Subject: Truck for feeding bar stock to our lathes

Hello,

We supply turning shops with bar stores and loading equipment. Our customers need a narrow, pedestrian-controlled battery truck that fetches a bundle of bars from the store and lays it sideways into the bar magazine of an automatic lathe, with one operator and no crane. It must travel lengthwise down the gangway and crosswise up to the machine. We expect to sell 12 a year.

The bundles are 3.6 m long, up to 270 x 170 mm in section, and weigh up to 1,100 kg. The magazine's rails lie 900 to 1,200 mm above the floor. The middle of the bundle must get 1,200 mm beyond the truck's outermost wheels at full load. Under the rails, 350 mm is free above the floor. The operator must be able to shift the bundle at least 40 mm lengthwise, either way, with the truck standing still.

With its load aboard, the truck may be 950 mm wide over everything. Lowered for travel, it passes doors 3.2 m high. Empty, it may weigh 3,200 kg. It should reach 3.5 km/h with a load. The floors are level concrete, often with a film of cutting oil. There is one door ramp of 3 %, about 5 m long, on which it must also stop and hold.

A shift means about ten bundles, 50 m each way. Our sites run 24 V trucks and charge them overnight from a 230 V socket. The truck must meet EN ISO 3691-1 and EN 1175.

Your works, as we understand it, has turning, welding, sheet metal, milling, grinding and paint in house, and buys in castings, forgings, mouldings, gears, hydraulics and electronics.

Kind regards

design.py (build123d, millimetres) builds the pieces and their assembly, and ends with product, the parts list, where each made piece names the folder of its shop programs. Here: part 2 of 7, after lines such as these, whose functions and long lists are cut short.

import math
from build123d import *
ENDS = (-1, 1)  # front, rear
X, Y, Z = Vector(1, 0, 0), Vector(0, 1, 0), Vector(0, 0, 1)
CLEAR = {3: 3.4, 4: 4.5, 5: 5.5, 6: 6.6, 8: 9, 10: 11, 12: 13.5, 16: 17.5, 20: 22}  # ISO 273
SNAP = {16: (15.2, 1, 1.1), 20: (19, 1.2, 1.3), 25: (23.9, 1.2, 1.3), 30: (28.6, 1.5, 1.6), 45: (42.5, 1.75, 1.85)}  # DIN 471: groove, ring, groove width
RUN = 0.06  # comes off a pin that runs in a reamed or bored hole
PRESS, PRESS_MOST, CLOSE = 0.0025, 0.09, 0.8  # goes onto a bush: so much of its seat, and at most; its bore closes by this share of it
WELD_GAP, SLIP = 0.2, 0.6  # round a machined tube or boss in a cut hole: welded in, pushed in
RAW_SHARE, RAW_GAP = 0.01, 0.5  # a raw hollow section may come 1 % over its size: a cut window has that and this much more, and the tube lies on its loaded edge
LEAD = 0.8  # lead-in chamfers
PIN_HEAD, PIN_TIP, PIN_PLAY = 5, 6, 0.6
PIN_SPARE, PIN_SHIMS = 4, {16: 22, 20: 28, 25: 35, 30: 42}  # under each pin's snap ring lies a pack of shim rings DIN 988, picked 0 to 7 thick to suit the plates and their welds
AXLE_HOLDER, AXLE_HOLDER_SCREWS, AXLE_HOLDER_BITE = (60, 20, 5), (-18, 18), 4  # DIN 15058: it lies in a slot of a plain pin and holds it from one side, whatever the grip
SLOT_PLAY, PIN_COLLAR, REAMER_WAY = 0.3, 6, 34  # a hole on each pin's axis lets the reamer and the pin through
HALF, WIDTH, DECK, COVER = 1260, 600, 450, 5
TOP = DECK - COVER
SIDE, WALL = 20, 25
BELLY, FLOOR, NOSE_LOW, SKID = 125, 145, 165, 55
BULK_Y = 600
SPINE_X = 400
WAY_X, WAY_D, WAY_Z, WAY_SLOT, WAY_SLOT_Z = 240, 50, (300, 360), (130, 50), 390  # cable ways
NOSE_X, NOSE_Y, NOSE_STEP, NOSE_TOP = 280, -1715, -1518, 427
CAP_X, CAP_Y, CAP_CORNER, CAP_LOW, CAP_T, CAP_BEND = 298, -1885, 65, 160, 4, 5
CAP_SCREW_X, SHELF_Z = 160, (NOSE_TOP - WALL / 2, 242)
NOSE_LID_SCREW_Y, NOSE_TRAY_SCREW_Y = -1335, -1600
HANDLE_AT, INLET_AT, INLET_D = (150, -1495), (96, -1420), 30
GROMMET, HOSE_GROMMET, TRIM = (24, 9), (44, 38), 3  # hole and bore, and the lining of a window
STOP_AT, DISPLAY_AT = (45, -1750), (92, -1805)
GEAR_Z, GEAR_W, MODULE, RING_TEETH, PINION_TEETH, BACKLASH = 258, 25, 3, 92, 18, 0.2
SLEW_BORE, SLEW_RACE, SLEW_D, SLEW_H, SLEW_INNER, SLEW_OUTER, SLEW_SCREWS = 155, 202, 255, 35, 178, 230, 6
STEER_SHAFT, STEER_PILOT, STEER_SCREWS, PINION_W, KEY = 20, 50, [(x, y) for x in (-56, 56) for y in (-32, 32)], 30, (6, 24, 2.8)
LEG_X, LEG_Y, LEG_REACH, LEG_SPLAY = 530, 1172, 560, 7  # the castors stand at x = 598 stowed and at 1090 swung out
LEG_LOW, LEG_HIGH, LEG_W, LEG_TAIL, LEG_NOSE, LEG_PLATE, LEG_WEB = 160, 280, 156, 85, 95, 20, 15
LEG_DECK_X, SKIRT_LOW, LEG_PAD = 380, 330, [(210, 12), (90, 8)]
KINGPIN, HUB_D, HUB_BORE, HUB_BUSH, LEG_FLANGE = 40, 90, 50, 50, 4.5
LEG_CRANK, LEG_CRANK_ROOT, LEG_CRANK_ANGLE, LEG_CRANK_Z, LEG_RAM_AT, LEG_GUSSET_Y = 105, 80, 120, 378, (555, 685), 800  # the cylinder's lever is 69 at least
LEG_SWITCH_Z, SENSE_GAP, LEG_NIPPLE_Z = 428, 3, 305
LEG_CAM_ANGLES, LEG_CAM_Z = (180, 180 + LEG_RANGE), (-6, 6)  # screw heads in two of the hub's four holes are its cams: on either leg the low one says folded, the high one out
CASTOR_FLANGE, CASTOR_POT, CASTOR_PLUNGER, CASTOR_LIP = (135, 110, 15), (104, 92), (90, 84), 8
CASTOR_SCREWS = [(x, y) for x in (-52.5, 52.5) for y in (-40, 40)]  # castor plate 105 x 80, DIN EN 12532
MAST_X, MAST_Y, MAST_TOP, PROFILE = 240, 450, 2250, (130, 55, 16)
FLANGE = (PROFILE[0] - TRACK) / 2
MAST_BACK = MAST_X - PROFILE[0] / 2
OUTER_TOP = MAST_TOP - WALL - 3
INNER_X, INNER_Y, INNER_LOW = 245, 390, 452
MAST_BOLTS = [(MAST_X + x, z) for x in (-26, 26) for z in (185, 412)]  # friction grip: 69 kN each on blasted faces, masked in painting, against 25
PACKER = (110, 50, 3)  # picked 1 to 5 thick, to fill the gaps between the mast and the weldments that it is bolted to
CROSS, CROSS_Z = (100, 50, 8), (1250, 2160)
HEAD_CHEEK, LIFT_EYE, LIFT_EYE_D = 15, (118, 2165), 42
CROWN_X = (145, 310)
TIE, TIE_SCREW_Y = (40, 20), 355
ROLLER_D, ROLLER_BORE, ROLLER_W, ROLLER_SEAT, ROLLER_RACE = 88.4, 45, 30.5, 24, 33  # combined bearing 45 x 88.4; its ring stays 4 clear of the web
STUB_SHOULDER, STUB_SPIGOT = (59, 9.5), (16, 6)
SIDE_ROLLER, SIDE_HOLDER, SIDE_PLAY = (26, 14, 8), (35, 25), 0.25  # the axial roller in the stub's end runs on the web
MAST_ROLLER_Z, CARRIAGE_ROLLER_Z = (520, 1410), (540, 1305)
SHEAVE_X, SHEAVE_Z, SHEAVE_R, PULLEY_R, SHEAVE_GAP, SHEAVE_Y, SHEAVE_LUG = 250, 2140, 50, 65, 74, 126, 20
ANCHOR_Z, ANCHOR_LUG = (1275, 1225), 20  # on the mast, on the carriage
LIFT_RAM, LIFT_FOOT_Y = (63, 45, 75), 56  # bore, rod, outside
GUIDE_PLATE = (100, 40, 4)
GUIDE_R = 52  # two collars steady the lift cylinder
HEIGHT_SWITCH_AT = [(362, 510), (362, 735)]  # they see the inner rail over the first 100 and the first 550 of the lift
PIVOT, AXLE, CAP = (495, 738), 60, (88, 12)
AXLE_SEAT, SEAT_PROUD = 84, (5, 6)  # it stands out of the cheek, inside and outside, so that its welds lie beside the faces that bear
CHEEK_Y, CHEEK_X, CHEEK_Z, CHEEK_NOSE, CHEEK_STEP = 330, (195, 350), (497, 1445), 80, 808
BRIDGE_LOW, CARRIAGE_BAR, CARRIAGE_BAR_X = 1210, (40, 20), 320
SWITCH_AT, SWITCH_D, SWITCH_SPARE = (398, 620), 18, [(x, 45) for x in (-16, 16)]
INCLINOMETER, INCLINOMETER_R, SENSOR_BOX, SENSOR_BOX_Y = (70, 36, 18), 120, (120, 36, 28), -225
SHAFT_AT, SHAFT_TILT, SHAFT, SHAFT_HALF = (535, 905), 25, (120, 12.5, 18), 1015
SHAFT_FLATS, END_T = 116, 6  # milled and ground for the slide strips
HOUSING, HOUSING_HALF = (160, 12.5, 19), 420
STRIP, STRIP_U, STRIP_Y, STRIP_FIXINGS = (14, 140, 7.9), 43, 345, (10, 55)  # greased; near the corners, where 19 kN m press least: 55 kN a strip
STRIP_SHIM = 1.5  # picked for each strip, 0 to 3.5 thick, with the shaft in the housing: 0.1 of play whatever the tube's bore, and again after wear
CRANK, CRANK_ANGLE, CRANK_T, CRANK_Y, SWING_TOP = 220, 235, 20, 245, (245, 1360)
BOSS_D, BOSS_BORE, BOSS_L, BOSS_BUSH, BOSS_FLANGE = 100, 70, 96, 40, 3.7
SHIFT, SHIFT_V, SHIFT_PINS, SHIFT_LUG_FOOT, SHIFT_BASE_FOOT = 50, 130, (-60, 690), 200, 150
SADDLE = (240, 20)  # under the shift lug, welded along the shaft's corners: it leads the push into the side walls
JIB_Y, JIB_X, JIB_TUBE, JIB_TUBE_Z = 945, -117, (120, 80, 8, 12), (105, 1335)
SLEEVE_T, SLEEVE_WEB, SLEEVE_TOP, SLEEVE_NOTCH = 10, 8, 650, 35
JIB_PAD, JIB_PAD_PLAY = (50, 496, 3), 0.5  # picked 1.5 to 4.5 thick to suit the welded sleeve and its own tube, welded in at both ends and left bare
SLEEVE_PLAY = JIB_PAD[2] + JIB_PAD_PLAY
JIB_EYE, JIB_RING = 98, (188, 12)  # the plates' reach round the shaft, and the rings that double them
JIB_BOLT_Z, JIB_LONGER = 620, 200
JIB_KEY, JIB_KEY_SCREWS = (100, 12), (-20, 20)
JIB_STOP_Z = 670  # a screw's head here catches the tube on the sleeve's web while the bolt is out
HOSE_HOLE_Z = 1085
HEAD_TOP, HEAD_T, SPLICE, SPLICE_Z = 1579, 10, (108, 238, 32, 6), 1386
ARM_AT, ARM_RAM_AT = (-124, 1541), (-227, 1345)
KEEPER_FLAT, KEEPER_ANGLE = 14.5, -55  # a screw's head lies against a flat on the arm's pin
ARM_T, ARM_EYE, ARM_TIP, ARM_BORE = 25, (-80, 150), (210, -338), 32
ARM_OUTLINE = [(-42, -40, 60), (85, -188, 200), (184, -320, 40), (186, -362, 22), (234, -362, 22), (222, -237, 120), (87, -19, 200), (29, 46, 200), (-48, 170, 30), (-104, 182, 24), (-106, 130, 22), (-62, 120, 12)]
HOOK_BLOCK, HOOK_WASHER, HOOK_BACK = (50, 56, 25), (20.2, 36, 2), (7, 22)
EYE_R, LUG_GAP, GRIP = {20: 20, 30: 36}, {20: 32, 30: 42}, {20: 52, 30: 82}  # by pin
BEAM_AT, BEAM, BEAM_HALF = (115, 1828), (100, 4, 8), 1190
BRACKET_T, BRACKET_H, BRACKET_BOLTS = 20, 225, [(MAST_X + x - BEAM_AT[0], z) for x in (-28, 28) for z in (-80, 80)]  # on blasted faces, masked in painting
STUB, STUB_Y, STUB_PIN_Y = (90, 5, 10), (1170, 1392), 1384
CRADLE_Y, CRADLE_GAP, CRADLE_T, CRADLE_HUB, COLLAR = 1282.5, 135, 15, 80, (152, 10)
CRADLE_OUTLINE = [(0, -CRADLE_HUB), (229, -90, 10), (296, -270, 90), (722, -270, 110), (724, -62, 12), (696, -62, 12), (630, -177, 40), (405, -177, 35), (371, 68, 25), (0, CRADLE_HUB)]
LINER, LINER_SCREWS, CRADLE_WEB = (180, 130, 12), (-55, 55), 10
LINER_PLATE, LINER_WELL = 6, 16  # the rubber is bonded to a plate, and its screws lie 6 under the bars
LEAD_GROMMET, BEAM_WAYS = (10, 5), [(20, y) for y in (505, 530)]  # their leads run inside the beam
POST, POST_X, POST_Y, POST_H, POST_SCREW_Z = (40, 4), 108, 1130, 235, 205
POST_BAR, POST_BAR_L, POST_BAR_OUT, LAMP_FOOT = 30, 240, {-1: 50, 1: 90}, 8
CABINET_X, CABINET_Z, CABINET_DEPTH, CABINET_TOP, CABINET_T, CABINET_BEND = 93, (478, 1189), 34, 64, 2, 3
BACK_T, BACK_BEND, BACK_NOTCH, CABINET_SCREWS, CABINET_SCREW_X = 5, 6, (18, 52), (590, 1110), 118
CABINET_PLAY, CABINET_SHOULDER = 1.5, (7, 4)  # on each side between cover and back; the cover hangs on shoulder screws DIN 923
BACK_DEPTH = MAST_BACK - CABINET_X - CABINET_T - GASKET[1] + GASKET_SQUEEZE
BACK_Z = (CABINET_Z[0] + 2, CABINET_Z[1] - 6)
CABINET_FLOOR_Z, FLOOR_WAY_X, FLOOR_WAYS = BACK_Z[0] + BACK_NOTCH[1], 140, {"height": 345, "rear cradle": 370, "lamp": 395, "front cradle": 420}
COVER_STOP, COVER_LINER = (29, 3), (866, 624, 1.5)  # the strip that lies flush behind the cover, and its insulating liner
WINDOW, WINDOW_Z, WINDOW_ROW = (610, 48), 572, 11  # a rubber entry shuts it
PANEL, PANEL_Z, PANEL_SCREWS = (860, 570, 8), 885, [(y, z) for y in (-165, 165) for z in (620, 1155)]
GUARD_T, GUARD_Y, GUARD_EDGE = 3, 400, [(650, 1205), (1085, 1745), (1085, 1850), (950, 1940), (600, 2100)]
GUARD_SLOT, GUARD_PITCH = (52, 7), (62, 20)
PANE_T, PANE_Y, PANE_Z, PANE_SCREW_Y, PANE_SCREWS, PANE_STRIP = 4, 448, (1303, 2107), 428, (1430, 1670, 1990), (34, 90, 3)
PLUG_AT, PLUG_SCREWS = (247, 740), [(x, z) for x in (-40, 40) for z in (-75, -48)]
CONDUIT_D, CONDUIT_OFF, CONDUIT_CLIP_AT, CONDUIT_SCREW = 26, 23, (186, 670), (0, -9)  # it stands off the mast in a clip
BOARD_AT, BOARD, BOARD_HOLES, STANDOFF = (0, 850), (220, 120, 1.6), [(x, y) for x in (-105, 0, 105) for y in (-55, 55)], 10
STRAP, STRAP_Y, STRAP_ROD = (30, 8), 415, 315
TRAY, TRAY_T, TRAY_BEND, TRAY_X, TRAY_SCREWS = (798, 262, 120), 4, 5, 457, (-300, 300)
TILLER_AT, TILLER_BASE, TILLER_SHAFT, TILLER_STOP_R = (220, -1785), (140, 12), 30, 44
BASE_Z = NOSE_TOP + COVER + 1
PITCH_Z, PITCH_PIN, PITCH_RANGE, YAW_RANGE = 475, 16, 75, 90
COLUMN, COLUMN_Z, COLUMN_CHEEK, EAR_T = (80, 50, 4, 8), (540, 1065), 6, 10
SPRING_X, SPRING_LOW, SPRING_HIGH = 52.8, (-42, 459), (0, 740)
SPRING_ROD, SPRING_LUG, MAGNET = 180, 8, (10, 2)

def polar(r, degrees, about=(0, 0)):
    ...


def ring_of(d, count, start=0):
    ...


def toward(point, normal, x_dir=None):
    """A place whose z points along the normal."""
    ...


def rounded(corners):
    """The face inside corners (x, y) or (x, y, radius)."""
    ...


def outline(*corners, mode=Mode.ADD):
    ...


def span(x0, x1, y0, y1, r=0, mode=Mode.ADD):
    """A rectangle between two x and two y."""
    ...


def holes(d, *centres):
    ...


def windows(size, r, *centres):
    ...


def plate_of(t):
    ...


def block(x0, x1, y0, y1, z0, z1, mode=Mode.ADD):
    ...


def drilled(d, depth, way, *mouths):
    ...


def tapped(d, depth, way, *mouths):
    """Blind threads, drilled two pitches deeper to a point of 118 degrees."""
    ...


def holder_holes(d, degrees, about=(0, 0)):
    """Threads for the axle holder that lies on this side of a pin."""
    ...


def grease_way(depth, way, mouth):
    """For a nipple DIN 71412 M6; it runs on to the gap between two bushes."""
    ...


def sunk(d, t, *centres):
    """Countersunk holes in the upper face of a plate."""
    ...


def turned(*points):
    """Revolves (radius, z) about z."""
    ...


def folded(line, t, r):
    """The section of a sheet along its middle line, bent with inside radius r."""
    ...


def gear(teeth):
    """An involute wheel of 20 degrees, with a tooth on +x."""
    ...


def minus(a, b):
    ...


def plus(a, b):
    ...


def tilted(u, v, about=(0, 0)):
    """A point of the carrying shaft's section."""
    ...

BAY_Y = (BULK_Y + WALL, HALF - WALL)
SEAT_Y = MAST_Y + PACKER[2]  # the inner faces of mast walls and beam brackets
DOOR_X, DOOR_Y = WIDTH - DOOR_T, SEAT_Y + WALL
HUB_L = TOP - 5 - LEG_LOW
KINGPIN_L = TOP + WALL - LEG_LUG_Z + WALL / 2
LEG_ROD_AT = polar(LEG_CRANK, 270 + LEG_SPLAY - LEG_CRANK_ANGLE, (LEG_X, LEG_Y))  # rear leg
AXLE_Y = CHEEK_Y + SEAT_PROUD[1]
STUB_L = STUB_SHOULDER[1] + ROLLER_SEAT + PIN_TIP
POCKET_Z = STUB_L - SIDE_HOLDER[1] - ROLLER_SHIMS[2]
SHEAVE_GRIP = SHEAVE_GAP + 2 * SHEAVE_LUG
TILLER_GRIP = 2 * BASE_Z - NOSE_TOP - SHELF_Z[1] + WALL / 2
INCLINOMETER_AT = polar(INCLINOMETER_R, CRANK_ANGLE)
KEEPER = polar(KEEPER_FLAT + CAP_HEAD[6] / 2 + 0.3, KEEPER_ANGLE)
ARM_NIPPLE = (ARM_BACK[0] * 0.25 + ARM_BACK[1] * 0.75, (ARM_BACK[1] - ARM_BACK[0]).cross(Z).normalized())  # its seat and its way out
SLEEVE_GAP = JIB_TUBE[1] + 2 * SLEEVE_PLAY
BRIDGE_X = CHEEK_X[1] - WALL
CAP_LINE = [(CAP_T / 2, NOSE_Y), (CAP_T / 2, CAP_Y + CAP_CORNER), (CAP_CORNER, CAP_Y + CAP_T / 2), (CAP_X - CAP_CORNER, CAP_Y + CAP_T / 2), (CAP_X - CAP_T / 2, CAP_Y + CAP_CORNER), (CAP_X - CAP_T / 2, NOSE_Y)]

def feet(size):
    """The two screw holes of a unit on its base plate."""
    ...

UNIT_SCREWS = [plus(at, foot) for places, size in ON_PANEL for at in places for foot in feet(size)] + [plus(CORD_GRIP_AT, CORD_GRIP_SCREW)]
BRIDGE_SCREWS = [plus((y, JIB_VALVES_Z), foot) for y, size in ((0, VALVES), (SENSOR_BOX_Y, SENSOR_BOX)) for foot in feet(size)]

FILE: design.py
def make_tiller_shelf():
    """About the tiller's swivel."""
    back, front = NOSE_Y - TILLER_AT[1], CAP_Y + CAP_T - TILLER_AT[1]
    with BuildPart() as plate:
        with BuildSketch():
            outline((-85, back), (-85, front, 5), (0, front), (55, front + 60), (55, back))
            holes(TILLER_SHAFT + 6, (0, 0))
            holes(5, (-32, 0), (32, 0))
        plate_of(WALL)
        tapped(6, 13, Y, (CAP_SCREW_X - TILLER_AT[0], front, 0))
    return plate.part


def make_nose_cap():
    with BuildPart() as cap:
        extrude(folded(CAP_LINE, CAP_T, CAP_BEND), amount=NOSE_TOP - CAP_LOW)
        drilled(CLEAR[6], CAP_T, Y, *[(CAP_SCREW_X, CAP_Y, z - CAP_LOW) for z in SHELF_Z])
    return cap.part


def make_nose_top():
    with BuildPart() as plate:
        with BuildSketch():
            outline((0, NOSE_Y), (0, CAP_Y + CAP_CORNER - 1, 9), (CAP_CORNER - 1, CAP_Y, 9), (CAP_X - CAP_CORNER + 1, CAP_Y, 9), (CAP_X, CAP_Y + CAP_CORNER - 1, 9), (CAP_X, NOSE_Y))
            holes(22.5, STOP_AT)  # IEC 60947-5-1 mounting hole
            holes(52.5, DISPLAY_AT)  # 52 mm instrument
            holes(TILLER_SHAFT + 20, TILLER_AT)
            with Locations(TILLER_AT):  # the slot's ends stop the tiller
                SlotArc(Edge.make_circle(TILLER_STOP_R, start_angle=90 - YAW_RANGE, end_angle=90 + YAW_RANGE), 10.4, mode=Mode.SUBTRACT)
        plate_of(COVER)
    return plate.part


def make_nose_tray():
    with BuildPart() as plate:
        with BuildSketch():
            span(0, NOSE_X, NOSE_Y + 2, NOSE_STEP - 2, 3)
            holes(GROMMET[0], (TILLER_AT[0], NOSE_Y + 55))  # tiller cable
        plate_of(COVER)
        sunk(6, COVER, *[(x, NOSE_TRAY_SCREW_Y) for x in (SIDE / 2, NOSE_X - SIDE / 2)])
    return plate.part


def make_nose_lid():
    with BuildPart() as plate:
        with BuildSketch():
            span(0, NOSE_X - 1, NOSE_STEP, -HALF - 2, 3)
            holes(CLEAR[6], *[(x, NOSE_LID_SCREW_Y) for x in (SIDE / 2, NOSE_X - SIDE / 2)])
            holes(5, *[(HANDLE_AT[0] + x, HANDLE_AT[1] + 10) for x in (-22, 22)])
            holes(INLET_D + 0.5, INLET_AT)
        plate_of(COVER)
    return plate.part


# ---- Steering gears ----

def make_ring_gear():
    with BuildPart() as wheel:
        with BuildSketch():
            add(gear(RING_TEETH))
            holes(SLEW_BORE, (0, 0))
            holes(CLEAR[8], *ring_of(SLEW_INNER, SLEW_SCREWS))
        extrude(amount=GEAR_W)
        chamfer([e for e in wheel.edges().filter_by(GeomType.CIRCLE) if abs(e.radius - SLEW_BORE / 2) < 0.01], LEAD)
    return wheel.part


def make_pinion():
    with BuildPart() as wheel:
        with BuildSketch():
            add(gear(PINION_TEETH))
            holes(STEER_SHAFT, (0, 0))
        extrude(amount=PINION_W)
        chamfer([e for e in wheel.edges().filter_by(GeomType.CIRCLE) if abs(e.radius - STEER_SHAFT / 2) < 0.01], LEAD)
        block(0, STEER_SHAFT / 2 + KEY[2], -KEY[0] / 2, KEY[0] / 2, 0, PINION_W, Mode.SUBTRACT)  # DIN 6885
    return wheel.part


# ---- Pins, bushes and caps ----

def pin(d, grip):
    """Head on z = 0, shank toward -z, with a groove to DIN 471."""
    r, head, groove, end = (d - RUN) / 2, d / 2 + 5, grip + PIN_SPARE + PIN_PLAY, grip + PIN_SPARE + PIN_PLAY + PIN_TIP
    with BuildPart() as body:
        turned((0, PIN_HEAD), (head - LEAD, PIN_HEAD), (head, PIN_HEAD - LEAD), (head, 0), (r, 0), (r, -groove), (SNAP[d][0] / 2, -groove), (SNAP[d][0] / 2, -groove - SNAP[d][2]),
               (r, -groove - SNAP[d][2]), (r, -end + LEAD), (r - LEAD, -end), (0, -end))
    return body.part


def make_small_pin():
    return pin(20, GRIP[20])


def make_large_pin():
    return pin(30, GRIP[30])


def slotted_pin(d, grip, collar=PIN_COLLAR):
    """Its axle holder lies on z = 0, in a slot on the -y side; the shank points to -z."""
    r, top, end = (d - RUN) / 2, AXLE_HOLDER[2] + collar, -grip - LEAD
    with BuildPart() as body:
        turned((0, top), (r - LEAD, top), (r, top - LEAD), (r, end + LEAD), (r - LEAD, end), (0, end))
        block(-d, d, -d, AXLE_HOLDER_BITE - d / 2, -SLOT_PLAY / 2, AXLE_HOLDER[2] + SLOT_PLAY / 2, Mode.SUBTRACT)
    return body.part


def held_pin(d, grip):
    """A thread in each end takes the puller."""
    with BuildPart() as body:
        add(slotted_pin(d, grip))
        tapped(8, 14, -Z, (0, 0, AXLE_HOLDER[2] + PIN_COLLAR))
        tapped(8, 14, Z, (0, 0, -grip - LEAD))
    return body.part


def make_leg_pin():
    return held_pin(20, GRIP[20])


def make_lug_pin():
    return held_pin(30, GRIP[30])


def make_sheave_pin():
    return held_pin(30, SHEAVE_GRIP)


def make_arm_pin():
    with BuildPart() as body:
        add(pin(25, JIB_TUBE[1]))
        block(-25, 25, -25, -KEEPER_FLAT, 0, PIN_HEAD, Mode.SUBTRACT)
    return body.part


def make_tiller_pin():
    return pin(PITCH_PIN, COLUMN[0])


def axle(d, length):
    r, z = (d - RUN) / 2, length / 2
    with BuildPart() as body:
        turned((0, z), (r - 1, z), (r, z - 1), (r, 1 - z), (r - 1, -z), (0, -z))
        for s in ENDS:
            tapped(12, 24, Z * -s, (0, 0, s * z))
    return body.part


def make_kingpin():
    return axle(KINGPIN, KINGPIN_L)


def make_main_axle():
    return axle(AXLE, 2 * AXLE_Y)


def make_axle_cap():
    with BuildPart() as cap:
        with BuildSketch():
            Circle(CAP[0] / 2)
        plate_of(CAP[1])
        sunk(12, CAP[1], (0, 0))
    return cap.part


def bush(bore, seat, length, flange=None):
    """The seat runs from z = 0 down; a flange (diameter, thickness) stands on z = 0."""
    press = round(min(PRESS * seat, PRESS_MOST), 2)
    r, out, lead = (bore + round(CLOSE * press, 2)) / 2, (seat + press) / 2, LEAD / 2
    top = flange[1] if flange else 0
    rim = [(flange[0] / 2 - lead, top), (flange[0] / 2, top - lead), (flange[0] / 2, 0), (out, 0)] if flange else [(out - lead, 0), (out, -lead)]
    with BuildPart() as body:
        turned((r, top - lead), (r + lead, top), *rim, (out, lead - length), (out - lead, -length), (r + lead, -length), (r, lead - length))
    return body.part


def make_leg_bush():
    return bush(KINGPIN, HUB_BORE, HUB_BUSH, (HUB_D - 8, LEG_FLANGE))


def make_shaft_bush():
    return bush(AXLE, BOSS_BORE, BOSS_BUSH, (BOSS_D - 10, BOSS_FLANGE))


def make_arm_bush():
    return bush(25, ARM_BORE, ARM_T / 2 - 0.5, (44, JIB_TUBE[1] / 2 - HEAD_T - ARM_T / 2 - 0.5))


def make_tiller_bush():
    return bush(TILLER_SHAFT, TILLER_SHAFT + 6, WALL - 1, (TILLER_SHAFT + 16, BASE_Z - NOSE_TOP))


def make_eye_bush():
    return bush(20, 25, ARM_T)


def boss(d, bore, length):
    r, out, z = bore / 2, d / 2, length / 2
    with BuildPart() as body:
        turned((r, z - LEAD), (r + LEAD, z), (out, z), (out, -z), (r + LEAD, -z), (r, LEAD - z))
    return body.part


def on_hub(degrees, z):
    """A place on the leg hub's outside, whose z points outward."""
    return toward((*polar(HUB_D / 2, degrees), z - LEG_LOW - HUB_L / 2), (*polar(1, degrees), 0))


def make_leg_hub():
    with BuildPart() as hub:
        add(boss(HUB_D, HUB_BORE, HUB_L))
        for cam in [on_hub(degrees, LEG_SWITCH_Z + z) for degrees in LEG_CAM_ANGLES for z in LEG_CAM_Z]:
            tapped(5, 10, -cam.z_axis.direction, cam.position)
        grease_way(HUB_D / 2, -Y, on_hub(90, LEG_NIPPLE_Z).position)
    return hub.part


def make_shaft_boss():
    with BuildPart() as hub:
        add(boss(BOSS_D, BOSS_BORE, BOSS_L))
        grease_way(BOSS_D / 2, -X, (BOSS_D / 2, 0, 0))
    return hub.part


def make_axle_seat():
    return boss(AXLE_SEAT, AXLE, WALL + sum(SEAT_PROUD))


def make_roller_stub():
    r, big, small, seat = ROLLER_BORE / 2 + 0.015, STUB_SHOULDER[0] / 2, STUB_SPIGOT[0] / 2 - 0.1, STUB_SHOULDER[1] + ROLLER_SEAT + 0.1
    groove, _, width = SNAP[ROLLER_BORE]
    with BuildPart() as body:
        turned((0, -STUB_SPIGOT[1]), (small - LEAD, -STUB_SPIGOT[1]), (small, LEAD - STUB_SPIGOT[1]), (small, 0), (big, 0), (big, STUB_SHOULDER[1]), (r, STUB_SHOULDER[1]),
               (r, seat), (groove / 2, seat), (groove / 2, seat + width), (r, seat + width), (r, STUB_L - LEAD), (r - LEAD, STUB_L), (0, STUB_L))
        drilled(SIDE_HOLDER[0], STUB_L - POCKET_Z, -Z, (0, 0, STUB_L))
    return body.part


# ---- Support legs ----

def make_leg_deck():
    """About the kingpin; +y is the end of the truck."""
    with BuildPart() as plate:
        with BuildSketch():
            span(LEG_DECK_X - LEG_X, WIDTH - LEG_X, BAY_Y[0] - LEG_Y, HALF - LEG_Y, 5)
            holes(KINGPIN, (0, 0))
            holes(REAMER_WAY, minus(LEG_ROD_AT, (LEG_X, LEG_Y)))  # the crank's pin goes in from above
        plate_of(WALL)
    return plate.part


def pad_plate(length, t):
    with BuildPart() as plate:
        with BuildSketch():
            RectangleRounded(WIDTH - LEG_DECK_X - 20, length, 5)
        plate_of(t)
    return plate.part


def make_leg_pad():
    return pad_plate(*LEG_PAD[0])


def make_leg_pad_cap():
    return pad_plate(*LEG_PAD[1])


def make_leg_lug():
    """Carries the kingpin's lower end."""
    with BuildPart() as plate:
        with BuildSketch():
            outline((SPINE_X - LEG_X, -62), (55, -55, 50), (55, 55, 50), (SPINE_X - LEG_X, 62))
            holes(KINGPIN, (0, 0))
        plate_of(WALL)
    return plate.part


def ram_lug(d, reach, foot, t):
    """One of the two lugs at a cylinder's base, about the pin; its foot lies at -x."""
    r = EYE_R[d] + 2
    with BuildPart() as plate:
        with BuildSketch():
            outline((-reach, -foot / 2), (r, -r, r * 0.8), (r, r, r * 0.8), (-reach, foot / 2))
            holes(d, (0, 0))
            holder_holes(d, 270)
        plate_of(t)
    return plate.part


def make_leg_cylinder_lug():
    """A gusset in the corner of spine and bulkhead, about the pin at the rear cylinder's base."""
    spine_x, bulk_y, far = SPINE_X - LEG_RAM_AT[0], BAY_Y[0] - LEG_RAM_AT[1], LEG_GUSSET_Y - LEG_RAM_AT[1]
    with BuildPart() as plate:
        with BuildSketch():
            outline((spine_x, bulk_y), (27, bulk_y), (27, 29, 20), (-55, 11, 15), (spine_x + 12, far), (spine_x, far))
            holes(20, (0, 0))
            holder_holes(20, 270)
        plate_of(HEAD_T)
    return plate.part


def leg_outline():
    span(-LEG_TAIL, LEG_REACH + LEG_NOSE, -LEG_W / 2, LEG_W / 2, 12)
    holes(HUB_D + WELD_GAP, (0, 0))


def make_leg_bottom():
    with BuildPart() as plate:
        with BuildSketch():
            leg_outline()
            windows((CASTOR_FLANGE[0] + 4, CASTOR_FLANGE[1] + 4), 10, (LEG_REACH, 0))  # the castor goes up through it
        plate_of(LEG_PLATE)
    return plate.part


def make_leg_top():
    with BuildPart() as plate:
        with BuildSketch():
            leg_outline()
            holes(CLEAR[12], *[(LEG_REACH + x, y) for x, y in CASTOR_SCREWS])
        plate_of(LEG_PLATE)
    return plate.part


def make_leg_web():
    with BuildPart() as plate:
        with BuildSketch():
            Rectangle(LEG_TAIL + LEG_REACH + LEG_NOSE - 10, LEG_HIGH - LEG_LOW - 2 * LEG_PLATE)
        plate_of(LEG_WEB)
    return plate.part


def make_leg_end():
    with BuildPart() as plate:
        with BuildSketch():
            Rectangle(LEG_W - 10 - 2 * LEG_WEB, LEG_HIGH - LEG_LOW - 2 * LEG_PLATE)
        plate_of(LEG_WEB)
    return plate.part


def make_leg_crank():
    r = EYE_R[20]
    with BuildPart() as plate:
        with BuildSketch():
            outline((0, -LEG_CRANK_ROOT / 2), (LEG_CRANK + r, 4 - r, r - 2), (LEG_CRANK + r, r - 4, r - 2), (0, LEG_CRANK_ROOT / 2))
            holes(HUB_D, (0, 0))
            holes(20, (LEG_CRANK, 0))
        plate_of(WALL)
    return plate.part


def make_leg_skirt():
    half = (TOP - SKIRT_LOW - 1) / 2
    with BuildPart() as plate:
        with BuildSketch():
            span(DOOR_Y + 2, HALF - 1, -half, half, 3)
        plate_of(COVER)
        sunk(6, COVER, *[(y + WALL / 2, 0) for y in (BULK_Y, BAY_Y[1])])
    return plate.part


# ---- Mast ----

def channel(size, length, flange=None):
    """Its back lies on y = 0, its flanges point to +y, and it runs up from z = 0."""
    w, h, t = size
    inside = w / 2 - (flange or t)
    extrude(rounded([(-w / 2, 0), (w / 2, 0), (w / 2, h), (inside, h), (inside, t), (-inside, t), (-inside, h), (-w / 2, h)]), amount=length)


def outer_rail(s):
    """s is the side, along x, that carries the guards."""
    with BuildPart() as rail:
        channel(PROFILE, OUTER_TOP - FLOOR, FLANGE)
        on_web = lambda x, z: (s * (MAST_X - x), 0, z - FLOOR)
        drilled(CLEAR[20], PROFILE[2], Y, *[on_web(*p) for p in MAST_BOLTS])
        drilled(WAY_D, PROFILE[2], Y, *[on_web(WAY_X, z) for z in WAY_Z])
        drilled(12, PROFILE[2], Y, *[on_web(*plus(BEAM_AT, p)) for p in BRACKET_BOLTS])
        tapped(6, 9, X * -s, *[(s * PROFILE[0] / 2, MAST_Y - PANE_SCREW_Y, z - FLOOR) for z in PANE_SCREWS])
        if s < 0:
            tapped(6, 9, Y, *[on_web(*plus(PLUG_AT, p)) for p in PLUG_SCREWS])
            tapped(5, 9, Y, on_web(*plus(CONDUIT_CLIP_AT, CONDUIT_SCREW)))
    return rail.part


def make_front_rail():
    return outer_rail(-1)


def make_rear_rail():
    return outer_rail(1)


def inner_rail(s):
    r, depth = STUB_SPIGOT[0] / 2, STUB_SPIGOT[1] + 1
    with BuildPart() as rail:
        channel(PROFILE, MAST_TOP - WALL - INNER_LOW, FLANGE)
        with Locations(*[toward((s * (INNER_X - MAST_X), 0, z - INNER_LOW), Y) for z in MAST_ROLLER_Z]):  # blind, since the carriage's side rollers run over them
            add(Solid.revolve(Plane.XZ * rounded([(0, 0), (r, 0), (r, depth), (0, depth + r / math.tan(math.radians(59)))]), 360, Axis.Z), mode=Mode.SUBTRACT)
        drilled(REAMER_WAY, PROFILE[2], Y, (s * (INNER_X - SHEAVE_X), 0, SHEAVE_Z - INNER_LOW))
        drilled(12, FLANGE, X * s, (-s * PROFILE[0] / 2, INNER_Y - TIE_SCREW_Y, TIE[0] / 2))
    return rail.part


def make_front_inner_rail():
    return inner_rail(-1)


def make_rear_inner_rail():
    return inner_rail(1)


def make_packer():
    with BuildPart() as plate:
        with BuildSketch():
            RectangleRounded(*PACKER[:2], 4)
            holes(CLEAR[20], *[(x - MAST_X, 0) for x, _ in MAST_BOLTS[::2]])
        plate_of(PACKER[2])
    return plate.part


def cross():
    with BuildPart() as bar:
        channel(CROSS, 2 * MAST_Y)
        drilled(CLEAR[12], CROSS[2], Y, (0, 0, MAST_Y))  # for the cylinder's guide
    return bar.part


def make_middle_cross():
    return cross()


def make_top_cross():
    return cross()


def make_head_cheek():
    low = CROSS_Z[1] - CROSS[0] / 2 - 4
    with BuildPart() as plate:
        with BuildSketch():
            outline((LIFT_EYE[0] - 36, LIFT_EYE[1] - 30, 25), (CROWN_X[0], low, 20), (CROWN_X[1] - 12, low), (CROWN_X[1] - 12, OUTER_TOP), (CROWN_X[0] + 5, OUTER_TOP), (CROWN_X[0] + 5, LIFT_EYE[1] + 48),
                    (LIFT_EYE[0] - 36, LIFT_EYE[1] + 36, 30))
            holes(LIFT_EYE_D, LIFT_EYE)
        plate_of(HEAD_CHEEK)
    return plate.part


def anchor_lug(reach):
    """About the chain's anchor bolt; its foot lies at -x."""
    with BuildPart() as plate:
        with BuildSketch():
            outline((-reach, -22), (22, -22, 15), (22, 22, 15), (-reach, 22))
            holes(CLEAR[16], (0, 0))
        plate_of(ANCHOR_LUG)
    return plate.part


def make_mast_anchor_lug():
    return anchor_lug(SHEAVE_X - SHEAVE_R - MAST_BACK)


def make_carriage_anchor_lug():
    return anchor_lug(BRIDGE_X - SHEAVE_X - SHEAVE_R)


def make_cylinder_guide():
    with BuildPart() as plate:
        with BuildSketch():
            outline((MAST_BACK - INNER_X, -GUIDE_R), (GUIDE_R, -GUIDE_R, GUIDE_R - 2), (GUIDE_R, GUIDE_R, GUIDE_R - 2), (MAST_BACK - INNER_X, GUIDE_R))
            holes(LIFT_RAM[2] + SLIP, (0, 0))
        plate_of(WALL)
        tapped(12, 22, X, (MAST_BACK - INNER_X, 0, 0))
    return plate.part


def make_guide_plate():
    with BuildPart() as plate:
        with BuildSketch():
            RectangleRounded(*GUIDE_PLATE[:2], 4)
            holes(CLEAR[12], (0, 0))
        plate_of(GUIDE_PLATE[2])
    return plate.part


def make_crown():
    with BuildPart() as plate:
        with BuildSketch():
            span(*CROWN_X, -MAST_Y - HEAD_CHEEK, MAST_Y + HEAD_CHEEK, 25)
        plate_of(WALL)
        sunk(12, WALL, (INNER_X, 0))
    return plate.part


def make_sheave_lug():
    return ram_lug(30, MAST_TOP - WALL - SHEAVE_Z, 100, SHEAVE_LUG)


def make_mast_tie():
    with BuildPart() as bar:
        with BuildSketch():
            RectangleRounded(2 * INNER_Y, TIE[0], 3)
            holes(CLEAR[12], *[(s * TIE_SCREW_Y, 0) for s in ENDS])
        plate_of(TIE[1])
    return bar.part


# ---- Carriage and carrying shaft ----

def make_carriage_cheek():
    with BuildPart() as plate:
        with BuildSketch():
            outline((CHEEK_X[0], CHEEK_Z[0], 25), (CHEEK_X[1] + 12, CHEEK_Z[0], 10), (PIVOT[0] - 25, PIVOT[1] - 120, 200), (PIVOT[0] + CHEEK_NOSE + 8, PIVOT[1] - 42, 60), (PIVOT[0] + CHEEK_NOSE - 14, CHEEK_STEP, 55),
                    (CHEEK_X[1], CHEEK_STEP, 25), (CHEEK_X[1], CHEEK_Z[1]), (CHEEK_X[0], CHEEK_Z[1], 25))
            holes(AXLE_SEAT + WELD_GAP, PIVOT)
            holes(STUB_SPIGOT[0], *[(INNER_X, z) for z in CARRIAGE_ROLLER_Z])
            holes(REAMER_WAY, SWING_TOP)
            holes(SWITCH_D + 2, SWITCH_AT)
            holes(5, *[(SWITCH_AT[0] + x, SWITCH_AT[1]) for x in (-22, 22)])
            holes(CLEAR[8], *[plus(SWITCH_AT, at) for at in SWITCH_SPARE])
        plate_of(WALL)
    return plate.part


def make_carriage_bridge():
    with BuildPart() as plate:
        with BuildSketch():
            span(WALL - CHEEK_Y, CHEEK_Y - WALL, BRIDGE_LOW, CHEEK_Z[1])
        plate_of(WALL)
        tapped(5, 10, -Z, *[(y, z, WALL / 2) for y, z in BRIDGE_SCREWS])
    return plate.part


def make_carriage_bar():
    with BuildPart() as bar:
        with BuildSketch():
            Rectangle(CARRIAGE_BAR[0], 2 * (CHEEK_Y - WALL))
        plate_of(CARRIAGE_BAR[1])
    return bar.part


def make_swing_lug():
    """About the pin of the swing cylinder's base; its foot lies at -x."""
    r, foot, top = EYE_R[30], SWING_TOP[0] - BRIDGE_X, CHEEK_Z[1] - CRANK_T - SWING_TOP[1]
    with BuildPart() as plate:
        with BuildSketch():
            outline((foot, -r), (r, -r, r * 0.8), (r, top), (foot, top))
            holes(30, (0, 0))
            holder_holes(30, 180)
        plate_of(CRANK_T)
    return plate.part


def make_swing_gusset():
    """It lies on a pair of lugs and leads their load into the cheek."""
    with BuildPart() as plate:
        with BuildSketch():
            span(SWING_TOP[0] - EYE_R[30] - 8, BRIDGE_X, CRANK_Y - LUG_GAP[30] / 2 - CRANK_T - 8, CHEEK_Y - WALL)
        plate_of(CRANK_T)
    return plate.part


def tube(w, h, t, r, length):
    """A hollow section about z = 0."""
    section = rounded([(x * w / 2, y * h / 2, r) for x, y in ((-1, -1), (1, -1), (1, 1), (-1, 1))])
    hollow = rounded([(x * (w / 2 - t), y * (h / 2 - t), r - t) for x, y in ((-1, -1), (1, -1), (1, 1), (-1, 1))])
    extrude(Face(section.outer_wire(), [hollow.outer_wire()]), amount=length / 2, both=True)


def raw_play(size):
    return round(RAW_SHARE * size + RAW_GAP, 1)


def tube_window(w, t, r, up):
    """For a square tube about the origin; its play lies above the tube (1) or under it (-1)."""
    windows((w + raw_play(w),) * 2, r - 1, (0, up * raw_play(w) / 2))

def make_shaft_housing():
    with BuildPart() as body:
        tube(HOUSING[0], *HOUSING, 2 * HOUSING_HALF)
        for out in (X, Y, -X, -Y):
            drilled(CLEAR[5], HOUSING[1], -out, *[out * HOUSING[0] / 2 + Z * s * (STRIP_Y + z) + Z.cross(out) * side * STRIP_U for s in ENDS for side in ENDS for z in STRIP_FIXINGS])
    return body.part


def tube_end(w, h, t, r):
    with BuildPart() as plate:
        with BuildSketch():
            with Locations((0, -raw_play(h) / 2)):
                RectangleRounded(w - 2 * t - raw_play(w), h - 2 * t - raw_play(h), r - t)
        plate_of(END_T)
    return plate.part


def make_swing_crank():
    """About the main axle: a saddle for the housing at one end, the cylinder's eye at the other."""
    mid, eye, seat = minus(SHAFT_AT, PIVOT), polar(CRANK, CRANK_ANGLE), (HOUSING[0] + raw_play(HOUSING[0])) / 2
    corner = lambda u, v, *r: (*tilted(u, v, mid), *r)
    tip = lambda angle: (*polar(56, CRANK_ANGLE + angle, eye), 36)
    with BuildPart() as plate:
        with BuildSketch():
            outline(tip(-45), tip(45), (*polar(88, -45), 70), corner(seat + 28, -seat - 10, 40), corner(seat + 28, 10, 8), corner(seat, 10), *[corner(u, -HOUSING[0] / 2, HOUSING[2] - 2) for u in (seat, -seat)],
                    corner(-seat, 10), corner(-seat - 28, 10, 8), corner(-seat - 28, -seat - 40, 60), (*polar(92, 178), 120))
            holes(BOSS_D + WELD_GAP, (0, 0))
            holes(30, eye)
            holder_holes(30, CRANK_ANGLE + 180, eye)
            holes(10, minus(SWITCH_AT, PIVOT))  # a screw's head here is the stow switch's cam
            holes(5, *[plus(INCLINOMETER_AT, foot) for foot in feet(INCLINOMETER)])
        plate_of(CRANK_T)
    return plate.part


def make_shift_cylinder_lug():
    """About the pin at the shift cylinder's base; its foot lies at -x and runs on toward the front."""
    r, foot = EYE_R[30] + 2, HOUSING[0] / 2 - SHIFT_V
    with BuildPart() as plate:
        with BuildSketch():
            outline((foot, -r), (r, -r, r * 0.8), (r, r, r * 0.8), (foot + 20, SHIFT_BASE_FOOT), (foot, SHIFT_BASE_FOOT))
            holes(30, (0, 0))
            holder_holes(30, 180)
        plate_of(CRANK_T)
    return plate.part


def make_shift_lug():
    """About the pin of the shift cylinder's rod."""
    low, r, half = SHAFT_FLATS / 2 + SADDLE[1] - SHIFT_V, EYE_R[30], SHIFT_LUG_FOOT / 2
    with BuildPart() as plate:
        with BuildSketch():
            outline((-half, low), (half, low), (half, low + 8), (r + 4, low + 22, 15), (r, r, r - 2), (-r, r, r - 2), (-r - 4, low + 22, 15), (-half, low + 8))
            holes(30, (0, 0))
        plate_of(WALL)
    return plate.part


def make_shift_saddle():
    with BuildPart() as plate:
        with BuildSketch():
            RectangleRounded(SHAFT_FLATS, SADDLE[0], 12)
        plate_of(SADDLE[1])
    return plate.part


def make_carrying_shaft():
    """z runs toward the front."""
    with BuildPart() as body:
        tube(SHAFT[0], *SHAFT, 2 * SHAFT_HALF)
        Box(SHAFT_FLATS, SHAFT_FLATS, 2 * SHAFT_HALF, mode=Mode.INTERSECT)
        drilled(12, SHAFT[1], -X, *[(SHAFT_FLATS / 2, v, s * JIB_Y) for s in ENDS for v in JIB_KEY_SCREWS])
    return body.part


def make_shaft_end():
    return tube_end(SHAFT[0], *SHAFT)


def make_strip_shim():
    with BuildPart() as shim:
        with BuildSketch():
            Rectangle(*STRIP[:2])
            holes(CLEAR[5], *[(0, y) for y in STRIP_FIXINGS])
        plate_of(STRIP_SHIM)
    return shim.part


# ---- Jibs ----

def shaft_hole(turn=0):
    RectangleRounded(SHAFT_FLATS + SLIP, SHAFT_FLATS + SLIP, SHAFT[2] - 10, rotation=turn, mode=Mode.SUBTRACT)


def make_jib_plate():
    left, right, far = JIB_X - JIB_TUBE[0] / 2 - SLEEVE_PLAY - SLEEVE_WEB - 7, JIB_X + JIB_TUBE[0] / 2 + SLEEVE_PLAY + SLEEVE_WEB, JIB_EYE
    with BuildPart() as plate:
        with BuildSketch():
            outline((left, SLEEVE_TOP), (left, 95, 120), (*tilted(-far, -far), 50), (*tilted(far, -far), 45), (*tilted(far, far), 45), (right + 25, 170, 150), (right, 330, 500),
                    (right, SLEEVE_TOP - SLEEVE_NOTCH), (right - 38, SLEEVE_TOP - SLEEVE_NOTCH, 5), (right - 38, SLEEVE_TOP))
            shaft_hole(-SHAFT_TILT)
            holes(CLEAR[16], (JIB_X, JIB_BOLT_Z))
        plate_of(SLEEVE_T)
    return plate.part


def make_jib_ring():
    with BuildPart() as plate:
        with BuildSketch():
            RectangleRounded(JIB_RING[0], JIB_RING[0], 44)
            shaft_hole()
        plate_of(JIB_RING[1])
    return plate.part


def make_jib_web():
    with BuildPart() as plate:
        with BuildSketch():
            span(-SLEEVE_GAP / 2, SLEEVE_GAP / 2, JIB_TUBE_Z[0], SLEEVE_TOP - SLEEVE_NOTCH)
        plate_of(SLEEVE_WEB)
    return plate.part


def make_jib_pad():
    with BuildPart() as plate:
        with BuildSketch():
            Rectangle(*JIB_PAD[:2])
        plate_of(JIB_PAD[2])
    return plate.part


def make_jib_key():
    with BuildPart() as plate:
        with BuildSketch():
            Rectangle(SLEEVE_GAP, JIB_KEY[0])
            holes(CLEAR[12], *[(0, v) for v in JIB_KEY_SCREWS])
        plate_of(JIB_KEY[1])
    return plate.part


def make_jib_tube():
    mid = sum(JIB_TUBE_Z) / 2
    with BuildPart() as body:
        tube(*JIB_TUBE, JIB_TUBE_Z[1] - JIB_TUBE_Z[0])
        drilled(CLEAR[16], JIB_TUBE[1], Y, *[(0, -JIB_TUBE[1] / 2, z - mid) for z in (JIB_BOLT_Z, JIB_BOLT_Z - JIB_LONGER)])
        drilled(HOSE_GROMMET[0], JIB_TUBE[2], X, (-JIB_TUBE[0] / 2, 0, HOSE_HOLE_Z - mid))
        drilled(10, JIB_TUBE[2], -X, (JIB_TUBE[0] / 2, 0, JIB_STOP_Z - mid))
    return body.part


def make_jib_end():
    return tube_end(*JIB_TUBE)


def make_jib_cheek():
    """About the arm's pin."""
    left, low, top = JIB_X - JIB_TUBE[0] / 2 - ARM_AT[0], JIB_TUBE_Z[1] - ARM_AT[1], HEAD_TOP - ARM_AT[1]
    with BuildPart() as plate:
        with BuildSketch():
            outline((left + 4, low), (left + JIB_TUBE[0], low), (left + JIB_TUBE[0] + 4, top, 4), (left + 8, top - 4, 4))
            holes(25, (0, 0))
            holes(6, KEEPER)
        plate_of(HEAD_T)
    return plate.part


def make_jib_splice():
    with BuildPart() as plate:
        with BuildSketch() as sketch:
            Rectangle(*SPLICE[:2])
            chamfer(sketch.vertices(), SPLICE[2])
        plate_of(SPLICE[3])
    return plate.part


def make_arm_bracket():
    """About the pin of the arm cylinder's base."""
    reach = JIB_X - JIB_TUBE[0] / 2 - ARM_RAM_AT[0]
    with BuildPart() as plate:
        with BuildSketch():
            outline((reach, 20), (-22, 24, 18), (-46, -12, 18), (reach - 16, -78, 10), (reach, -78))
            holes(20, (0, 0))
        plate_of(HEAD_T)
    return plate.part


def make_extra_arm():
    with BuildPart() as plate:
        with BuildSketch():
            outline(*ARM_OUTLINE)
            holes(ARM_BORE, (0, 0))
            holes(25, ARM_EYE)
            holes(20, ARM_TIP)
        plate_of(ARM_T)
        grease_way(ARM_NIPPLE[0].length, -ARM_NIPPLE[1], ARM_NIPPLE[0])
    return plate.part


def make_hook_block():
    """About its pin; a forged hook is welded to each side, for one eye of the sling."""
    half, drop, t = HOOK_BLOCK[0] / 2, *HOOK_BLOCK[1:]
    with BuildPart() as plate:
        with BuildSketch():
            outline((-half, -drop, 2), (half, -drop, 2), (half, half, 4), (-half, half, 4))
            holes(20, (0, 0))
        plate_of(t)
    return plate.part


# ---- Beam and cradles ----

def make_beam():
    with BuildPart() as body:
        tube(BEAM[0], *BEAM, 2 * BEAM_HALF)
        drilled(LEAD_GROMMET[0], BEAM[1], Y, *[(x, -BEAM[0] / 2, -y) for x, y in BEAM_WAYS])
    return body.part


def make_beam_bracket():
    back, far = MAST_BACK - BEAM_AT[0], MAST_BACK + PROFILE[0] - 8 - BEAM_AT[0]
    with BuildPart() as plate:
        with BuildSketch():
            outline((-72, -75, 25), (back, -BRACKET_H / 2, 40), (far, -BRACKET_H / 2, 10), (far, BRACKET_H / 2, 10), (back, BRACKET_H / 2, 40), (-72, 75, 25))
            tube_window(*BEAM, 1)
            holes(CLEAR[12], *BRACKET_BOLTS)
        plate_of(BRACKET_T)
    return plate.part


def make_cradle_stub():
    """z runs outward."""
    mid = sum(STUB_Y) / 2
    with BuildPart() as body:
        tube(STUB[0], *STUB, STUB_Y[1] - STUB_Y[0])
        drilled(6, STUB[1], X, (-STUB[0] / 2, 0, STUB_PIN_Y - mid))
        drilled(LEAD_GROMMET[0], STUB[1], -X, (STUB[0] / 2, 0, CRADLE_Y - mid))
    return body.part


def make_cradle_plate():
    with BuildPart() as plate:
        with BuildSketch():
            outline(*CRADLE_OUTLINE)
            Circle(CRADLE_HUB)
            tube_window(*STUB, -1)
        plate_of(CRADLE_T)
    return plate.part


def make_cradle_collar():
    with BuildPart() as plate:
        with BuildSketch():
            Circle(COLLAR[0] / 2)
            tube_window(*STUB, -1)
        plate_of(COLLAR[1])
    return plate.part


def make_cradle_web():
    with BuildPart() as plate:
        with BuildSketch():
            Rectangle(LINER[0], CRADLE_GAP)
            holes(6, *[(x, 0) for x in LINER_SCREWS])
            holes(SWITCH_D + 2, (0, 0))
            holes(5, (0, -22), (0, 22))
        plate_of(CRADLE_WEB)
    return plate.part


def screwed_pad(t, switch=False):
    with BuildPart() as pad:
        with BuildSketch():
            RectangleRounded(*LINER[:2], 6)
            if switch:
                holes(SWITCH_D + 2, (0, 0))
        plate_of(t)
        sunk(6, t, *[(x, 0) for x in LINER_SCREWS])
    return pad.part


def make_top_liner():
    return screwed_pad(LINER[2])


def make_liner_plate():
    return screwed_pad(LINER_PLATE, switch=True)


def make_liner():
    with BuildPart() as pad:
        with BuildSketch():
            RectangleRounded(*LINER[:2], 6)
            holes(LINER_WELL, *[(x, 0) for x in LINER_SCREWS])
            holes(SWITCH_D + 2, (0, 0))
        plate_of(LINER[2] - LINER_PLATE)
    return pad.part


def make_post():
    with BuildPart() as body:
        tube(POST[0], *POST, 2 * POST[1], POST_H)
        drilled(CLEAR[6], POST[1], -X, (POST[0] / 2, 0, POST_SCREW_Z - POST_H / 2))
    return body.part


def make_post_bar():
    """Its top is at z = 0; a thread for each of its two heights."""
    with BuildPart() as bar:
        with BuildSketch():
            RectangleRounded(POST_BAR, POST_BAR, POST[1])
        extrude(amount=-POST_BAR_L)
        tapped(6, 12, -X, *[(POST_BAR / 2, 0, POST_SCREW_Z - POST_H - out) for out in POST_BAR_OUT.values()])
        tapped(8, 16, -Z, (0, 0, 0))
    return bar.part


# ---- Cabinet and guards ----

def tray(w, h, depth, t, r, top=0):
    """A sheet whose outer face lies on z = 0, with its sides, and perhaps its top, folded up."""
    reach = r + t
    high = h / 2 - (reach if top else 0)
    sides = folded([(t / 2 - w / 2, depth), (t / 2 - w / 2, t / 2), (w / 2 - t / 2, t / 2), (w / 2 - t / 2, depth)], t, r)
    extrude(Plane.XZ.offset(-high) * sides, amount=high + h / 2, dir=-Y)
    if top:
        lid = folded([(0, t / 2), (h / 2 - t / 2, t / 2), (h / 2 - t / 2, top)], t, r)
        extrude(Plane.YZ * lid, amount=w / 2 - reach, both=True)


def make_cabinet_back():
    mid, high, reach = sum(BACK_Z) / 2, BACK_Z[1] - BACK_Z[0], BACK_T + BACK_BEND
    switches = [(-y, z - mid) for y, z in HEIGHT_SWITCH_AT]
    with BuildPart() as sheet:
        tray(2 * MAST_Y, high, BACK_DEPTH, BACK_T, BACK_BEND)
        with BuildSketch():
            with Locations((0, WINDOW_Z - mid)):
                RectangleRounded(*WINDOW, 20)
        extrude(amount=BACK_T, mode=Mode.SUBTRACT)
        drilled(5, BACK_T, Z, *[(y, z - mid, 0) for y, z in PANEL_SCREWS], *[(*plus(at, (y, 0)), 0) for at in switches for y in (-22, 22)])
        drilled(SWITCH_D + 2, BACK_T, Z, *[(*at, 0) for at in switches])
        for s in ENDS:
            block(s * (MAST_Y - reach - BACK_T), s * MAST_Y, -high / 2, BACK_NOTCH[1] - high / 2, 0, BACK_NOTCH[0], Mode.SUBTRACT)
            drilled(5, BACK_T, X * -s, *[(s * MAST_Y, z - mid, MAST_BACK - CABINET_SCREW_X) for z in CABINET_SCREWS])
    return sheet.part


def cabinet_end(ways=()):
    """It fits between the back's sides."""
    back, half = MAST_BACK - BACK_T, MAST_Y - BACK_T - SLIP / 2
    with BuildPart() as plate:
        with BuildSketch():
            outline((MAST_BACK - BACK_DEPTH, -half), (back, -half, BACK_BEND), (back, half, BACK_BEND), (MAST_BACK - BACK_DEPTH, half))
            if ways:
                holes(LEAD_GROMMET[0], *[(FLOOR_WAY_X, y) for y in ways])
        plate_of(BACK_T)
    return plate.part


def make_cabinet_floor():
    return cabinet_end(FLOOR_WAYS.values())


def make_cabinet_roof():
    return cabinet_end()


def make_cover_stop():
    with BuildPart() as strip:
        with BuildSketch():
            Rectangle(COVER_STOP[0], BACK_Z[1] - BACK_Z[0])
        plate_of(COVER_STOP[1])
    return strip.part


def make_cover_liner():
    with BuildPart() as sheet:
        with BuildSketch():
            RectangleRounded(*COVER_LINER[:2], 8)
        plate_of(COVER_LINER[2])
    return sheet.part


def make_cabinet_cover():
    mid, half = sum(CABINET_Z) / 2, MAST_Y + CABINET_PLAY + CABINET_T
    with BuildPart() as sheet:
        tray(2 * half, CABINET_Z[1] - CABINET_Z[0], CABINET_DEPTH, CABINET_T, CABINET_BEND, CABINET_TOP)
        for s in ENDS:
            drilled(CABINET_SHOULDER[0] + 0.5, CABINET_T, X * -s, *[(s * half, z - mid, CABINET_SCREW_X - CABINET_X) for z in CABINET_SCREWS])
    return sheet.part


def make_panel():
    """Drawn in (y, z); it is the controllers' heat sink."""
    with BuildPart() as plate:
        with BuildSketch():
            with Locations((0, PANEL_Z)):
                RectangleRounded(*PANEL[:2], 8)
            holes(CLEAR[5], *PANEL_SCREWS)
            holes(5, *UNIT_SCREWS)
            holes(3, *[plus(BOARD_AT, p) for p in BOARD_HOLES])
            windows((68, 36), 6, HEIGHT_SWITCH_AT[1])
        plate_of(PANEL[2])
    return plate.part


def guard_slots():
    """Middles of the slots that keep 20 from the guard's slanted edges."""
    def edge(z):
        return min((y0 + (y1 - y0) * (z - z0) / (z1 - z0) for (y0, z0), (y1, z1) in zip(GUARD_EDGE, GUARD_EDGE[1:]) if z0 <= z <= z1), default=0)
    first = SEAT_Y + BRACKET_T + 17 + GUARD_SLOT[0] / 2
    return [(y, z) for z in range(GUARD_EDGE[0][1] + 25, GUARD_EDGE[-1][1] - 20, GUARD_PITCH[1]) for y in (first + GUARD_PITCH[0] * k for k in range(14))
            if y + GUARD_SLOT[0] / 2 + 14 < min(edge(z - 16), edge(z + 16))]


def make_side_guard():
    low, top, clear = GUARD_EDGE[0][1], GUARD_EDGE[-1][1], SEAT_Y + BRACKET_T + 4
    notch = [BEAM_AT[1] + s * (BRACKET_H / 2 + 3) for s in (1, -1)]
    with BuildPart() as plate:
        with BuildSketch(mode=Mode.PRIVATE) as blank:
            outline(*GUARD_EDGE, (GUARD_Y, top), (GUARD_Y, notch[0]), (clear, notch[0], 3), (clear, notch[1], 3), (GUARD_Y, notch[1]), (GUARD_Y, PANE_Z[0]), (MAST_Y + 2, PANE_Z[0], 2), (MAST_Y + 2, low))
            holes(CLEAR[6], *[(PANE_SCREW_Y, z) for z in PANE_SCREWS])
        slots = [Pos(*at) * Wire.make_rect(*GUARD_SLOT) for at in guard_slots()]
        extrude(Pos(0, 0, -GUARD_T / 2) * Face(blank.face().outer_wire(), [*blank.face().inner_wires(), *slots]), amount=GUARD_T, dir=Z, clean=False)
    return plate.part


def make_clear_guard():
    with BuildPart() as plate:
        with BuildSketch():
            span(-PANE_Y, PANE_Y, *PANE_Z, 8)
            holes(8, *[(s * PANE_SCREW_Y, z) for s in ENDS for z in PANE_SCREWS])
        plate_of(PANE_T)
    return plate.part


def make_guard_clip():
    with BuildPart() as plate:
        with BuildSketch():
            RectangleRounded(*PANE_STRIP[:2], 3)
            holes(CLEAR[6], (0, 0))
        plate_of(PANE_STRIP[2])
    return plate.part


def make_battery_strap():
    with BuildPart() as bar:
        with BuildSketch():
            RectangleRounded(STRAP[0], 2 * STRAP_Y + STRAP[0], 4)
            holes(CLEAR[8], *[(0, s * STRAP_Y) for s in ENDS])
        plate_of(STRAP[1])
    return bar.part


def make_battery_tray():
    """Open toward the door."""
    with BuildPart() as sheet:
        tray(*TRAY, TRAY_T, TRAY_BEND, TRAY[2])
        sunk(5, 2 * TRAY_T, *[(y, 0) for y in TRAY_SCREWS])
    return sheet.part


def make_valve_board():
    with BuildPart() as board:
        with BuildSketch():
            Rectangle(*BOARD[:2])
            holes(3.2, *BOARD_HOLES)
        extrude(amount=BOARD[2])
    return board.part


# ---- Tiller ----

def make_tiller_shaft():
    """z = 0 is the underside of the swivel plate."""
    r, groove = (TILLER_SHAFT - RUN) / 2, TILLER_GRIP + PIN_SPARE + PIN_PLAY
    small, _, width = SNAP[TILLER_SHAFT]
    top, end = TILLER_BASE[1] - 3, groove + PIN_TIP
    with BuildPart() as body:
        turned((0, top), (r - LEAD, top), (r, top - LEAD), (r, -groove), (small / 2, -groove), (small / 2, -groove - width), (r, -groove - width), (r, LEAD - end), (r - LEAD, -end), (0, -end))
    return body.part


def make_swivel_plate():
    with BuildPart() as plate:
        with BuildSketch():
            Circle(TILLER_BASE[0] / 2)
            holes(TILLER_SHAFT + 0.3, (0, 0))
            holes(10, (0, TILLER_STOP_R))
        plate_of(TILLER_BASE[1])
    return plate.part


def make_tiller_ear():
    """About the tiller's pin, in (y, z)."""
    low = BASE_Z + TILLER_BASE[1] - PITCH_Z
    with BuildPart() as plate:
        with BuildSketch():
            outline((-32, low), (32, low), (20, 20, 18), (-20, 20, 18))
            holes(PITCH_PIN, (0, 0))
        plate_of(EAR_T)
    return plate.part


def make_spring_lug():
    """About the gas spring's lower eye, in (y, z)."""
    low = BASE_Z + TILLER_BASE[1] - SPRING_LOW[1]
    with BuildPart() as plate:
        with BuildSketch():
            outline((-8, low), (8, low), (8, 8, 7), (-8, 8, 7))
            holes(6, (0, 0))
        plate_of(SPRING_LUG)
    return plate.part


def make_column_cheek():
    """About the tiller's pin, in (y, z): its heel stands on the swivel plate when upright, its toe when lowered."""
    drop, half, top = PITCH_Z - BASE_Z - TILLER_BASE[1], COLUMN[1] / 2 - 2, COLUMN_Z[0] - PITCH_Z
    toe = lambda along_it: polar(along_it, 180 - PITCH_RANGE, polar(drop, 270 - PITCH_RANGE))
    with BuildPart() as plate:
        with BuildSketch():
            outline((half, top), (-half, top), toe(20), toe(10), (*polar(drop + 1, 270 - PITCH_RANGE / 2), 24), (10, -drop), (half, -drop))
            holes(PITCH_PIN, (0, 0))
        plate_of(COLUMN_CHEEK)
    return plate.part
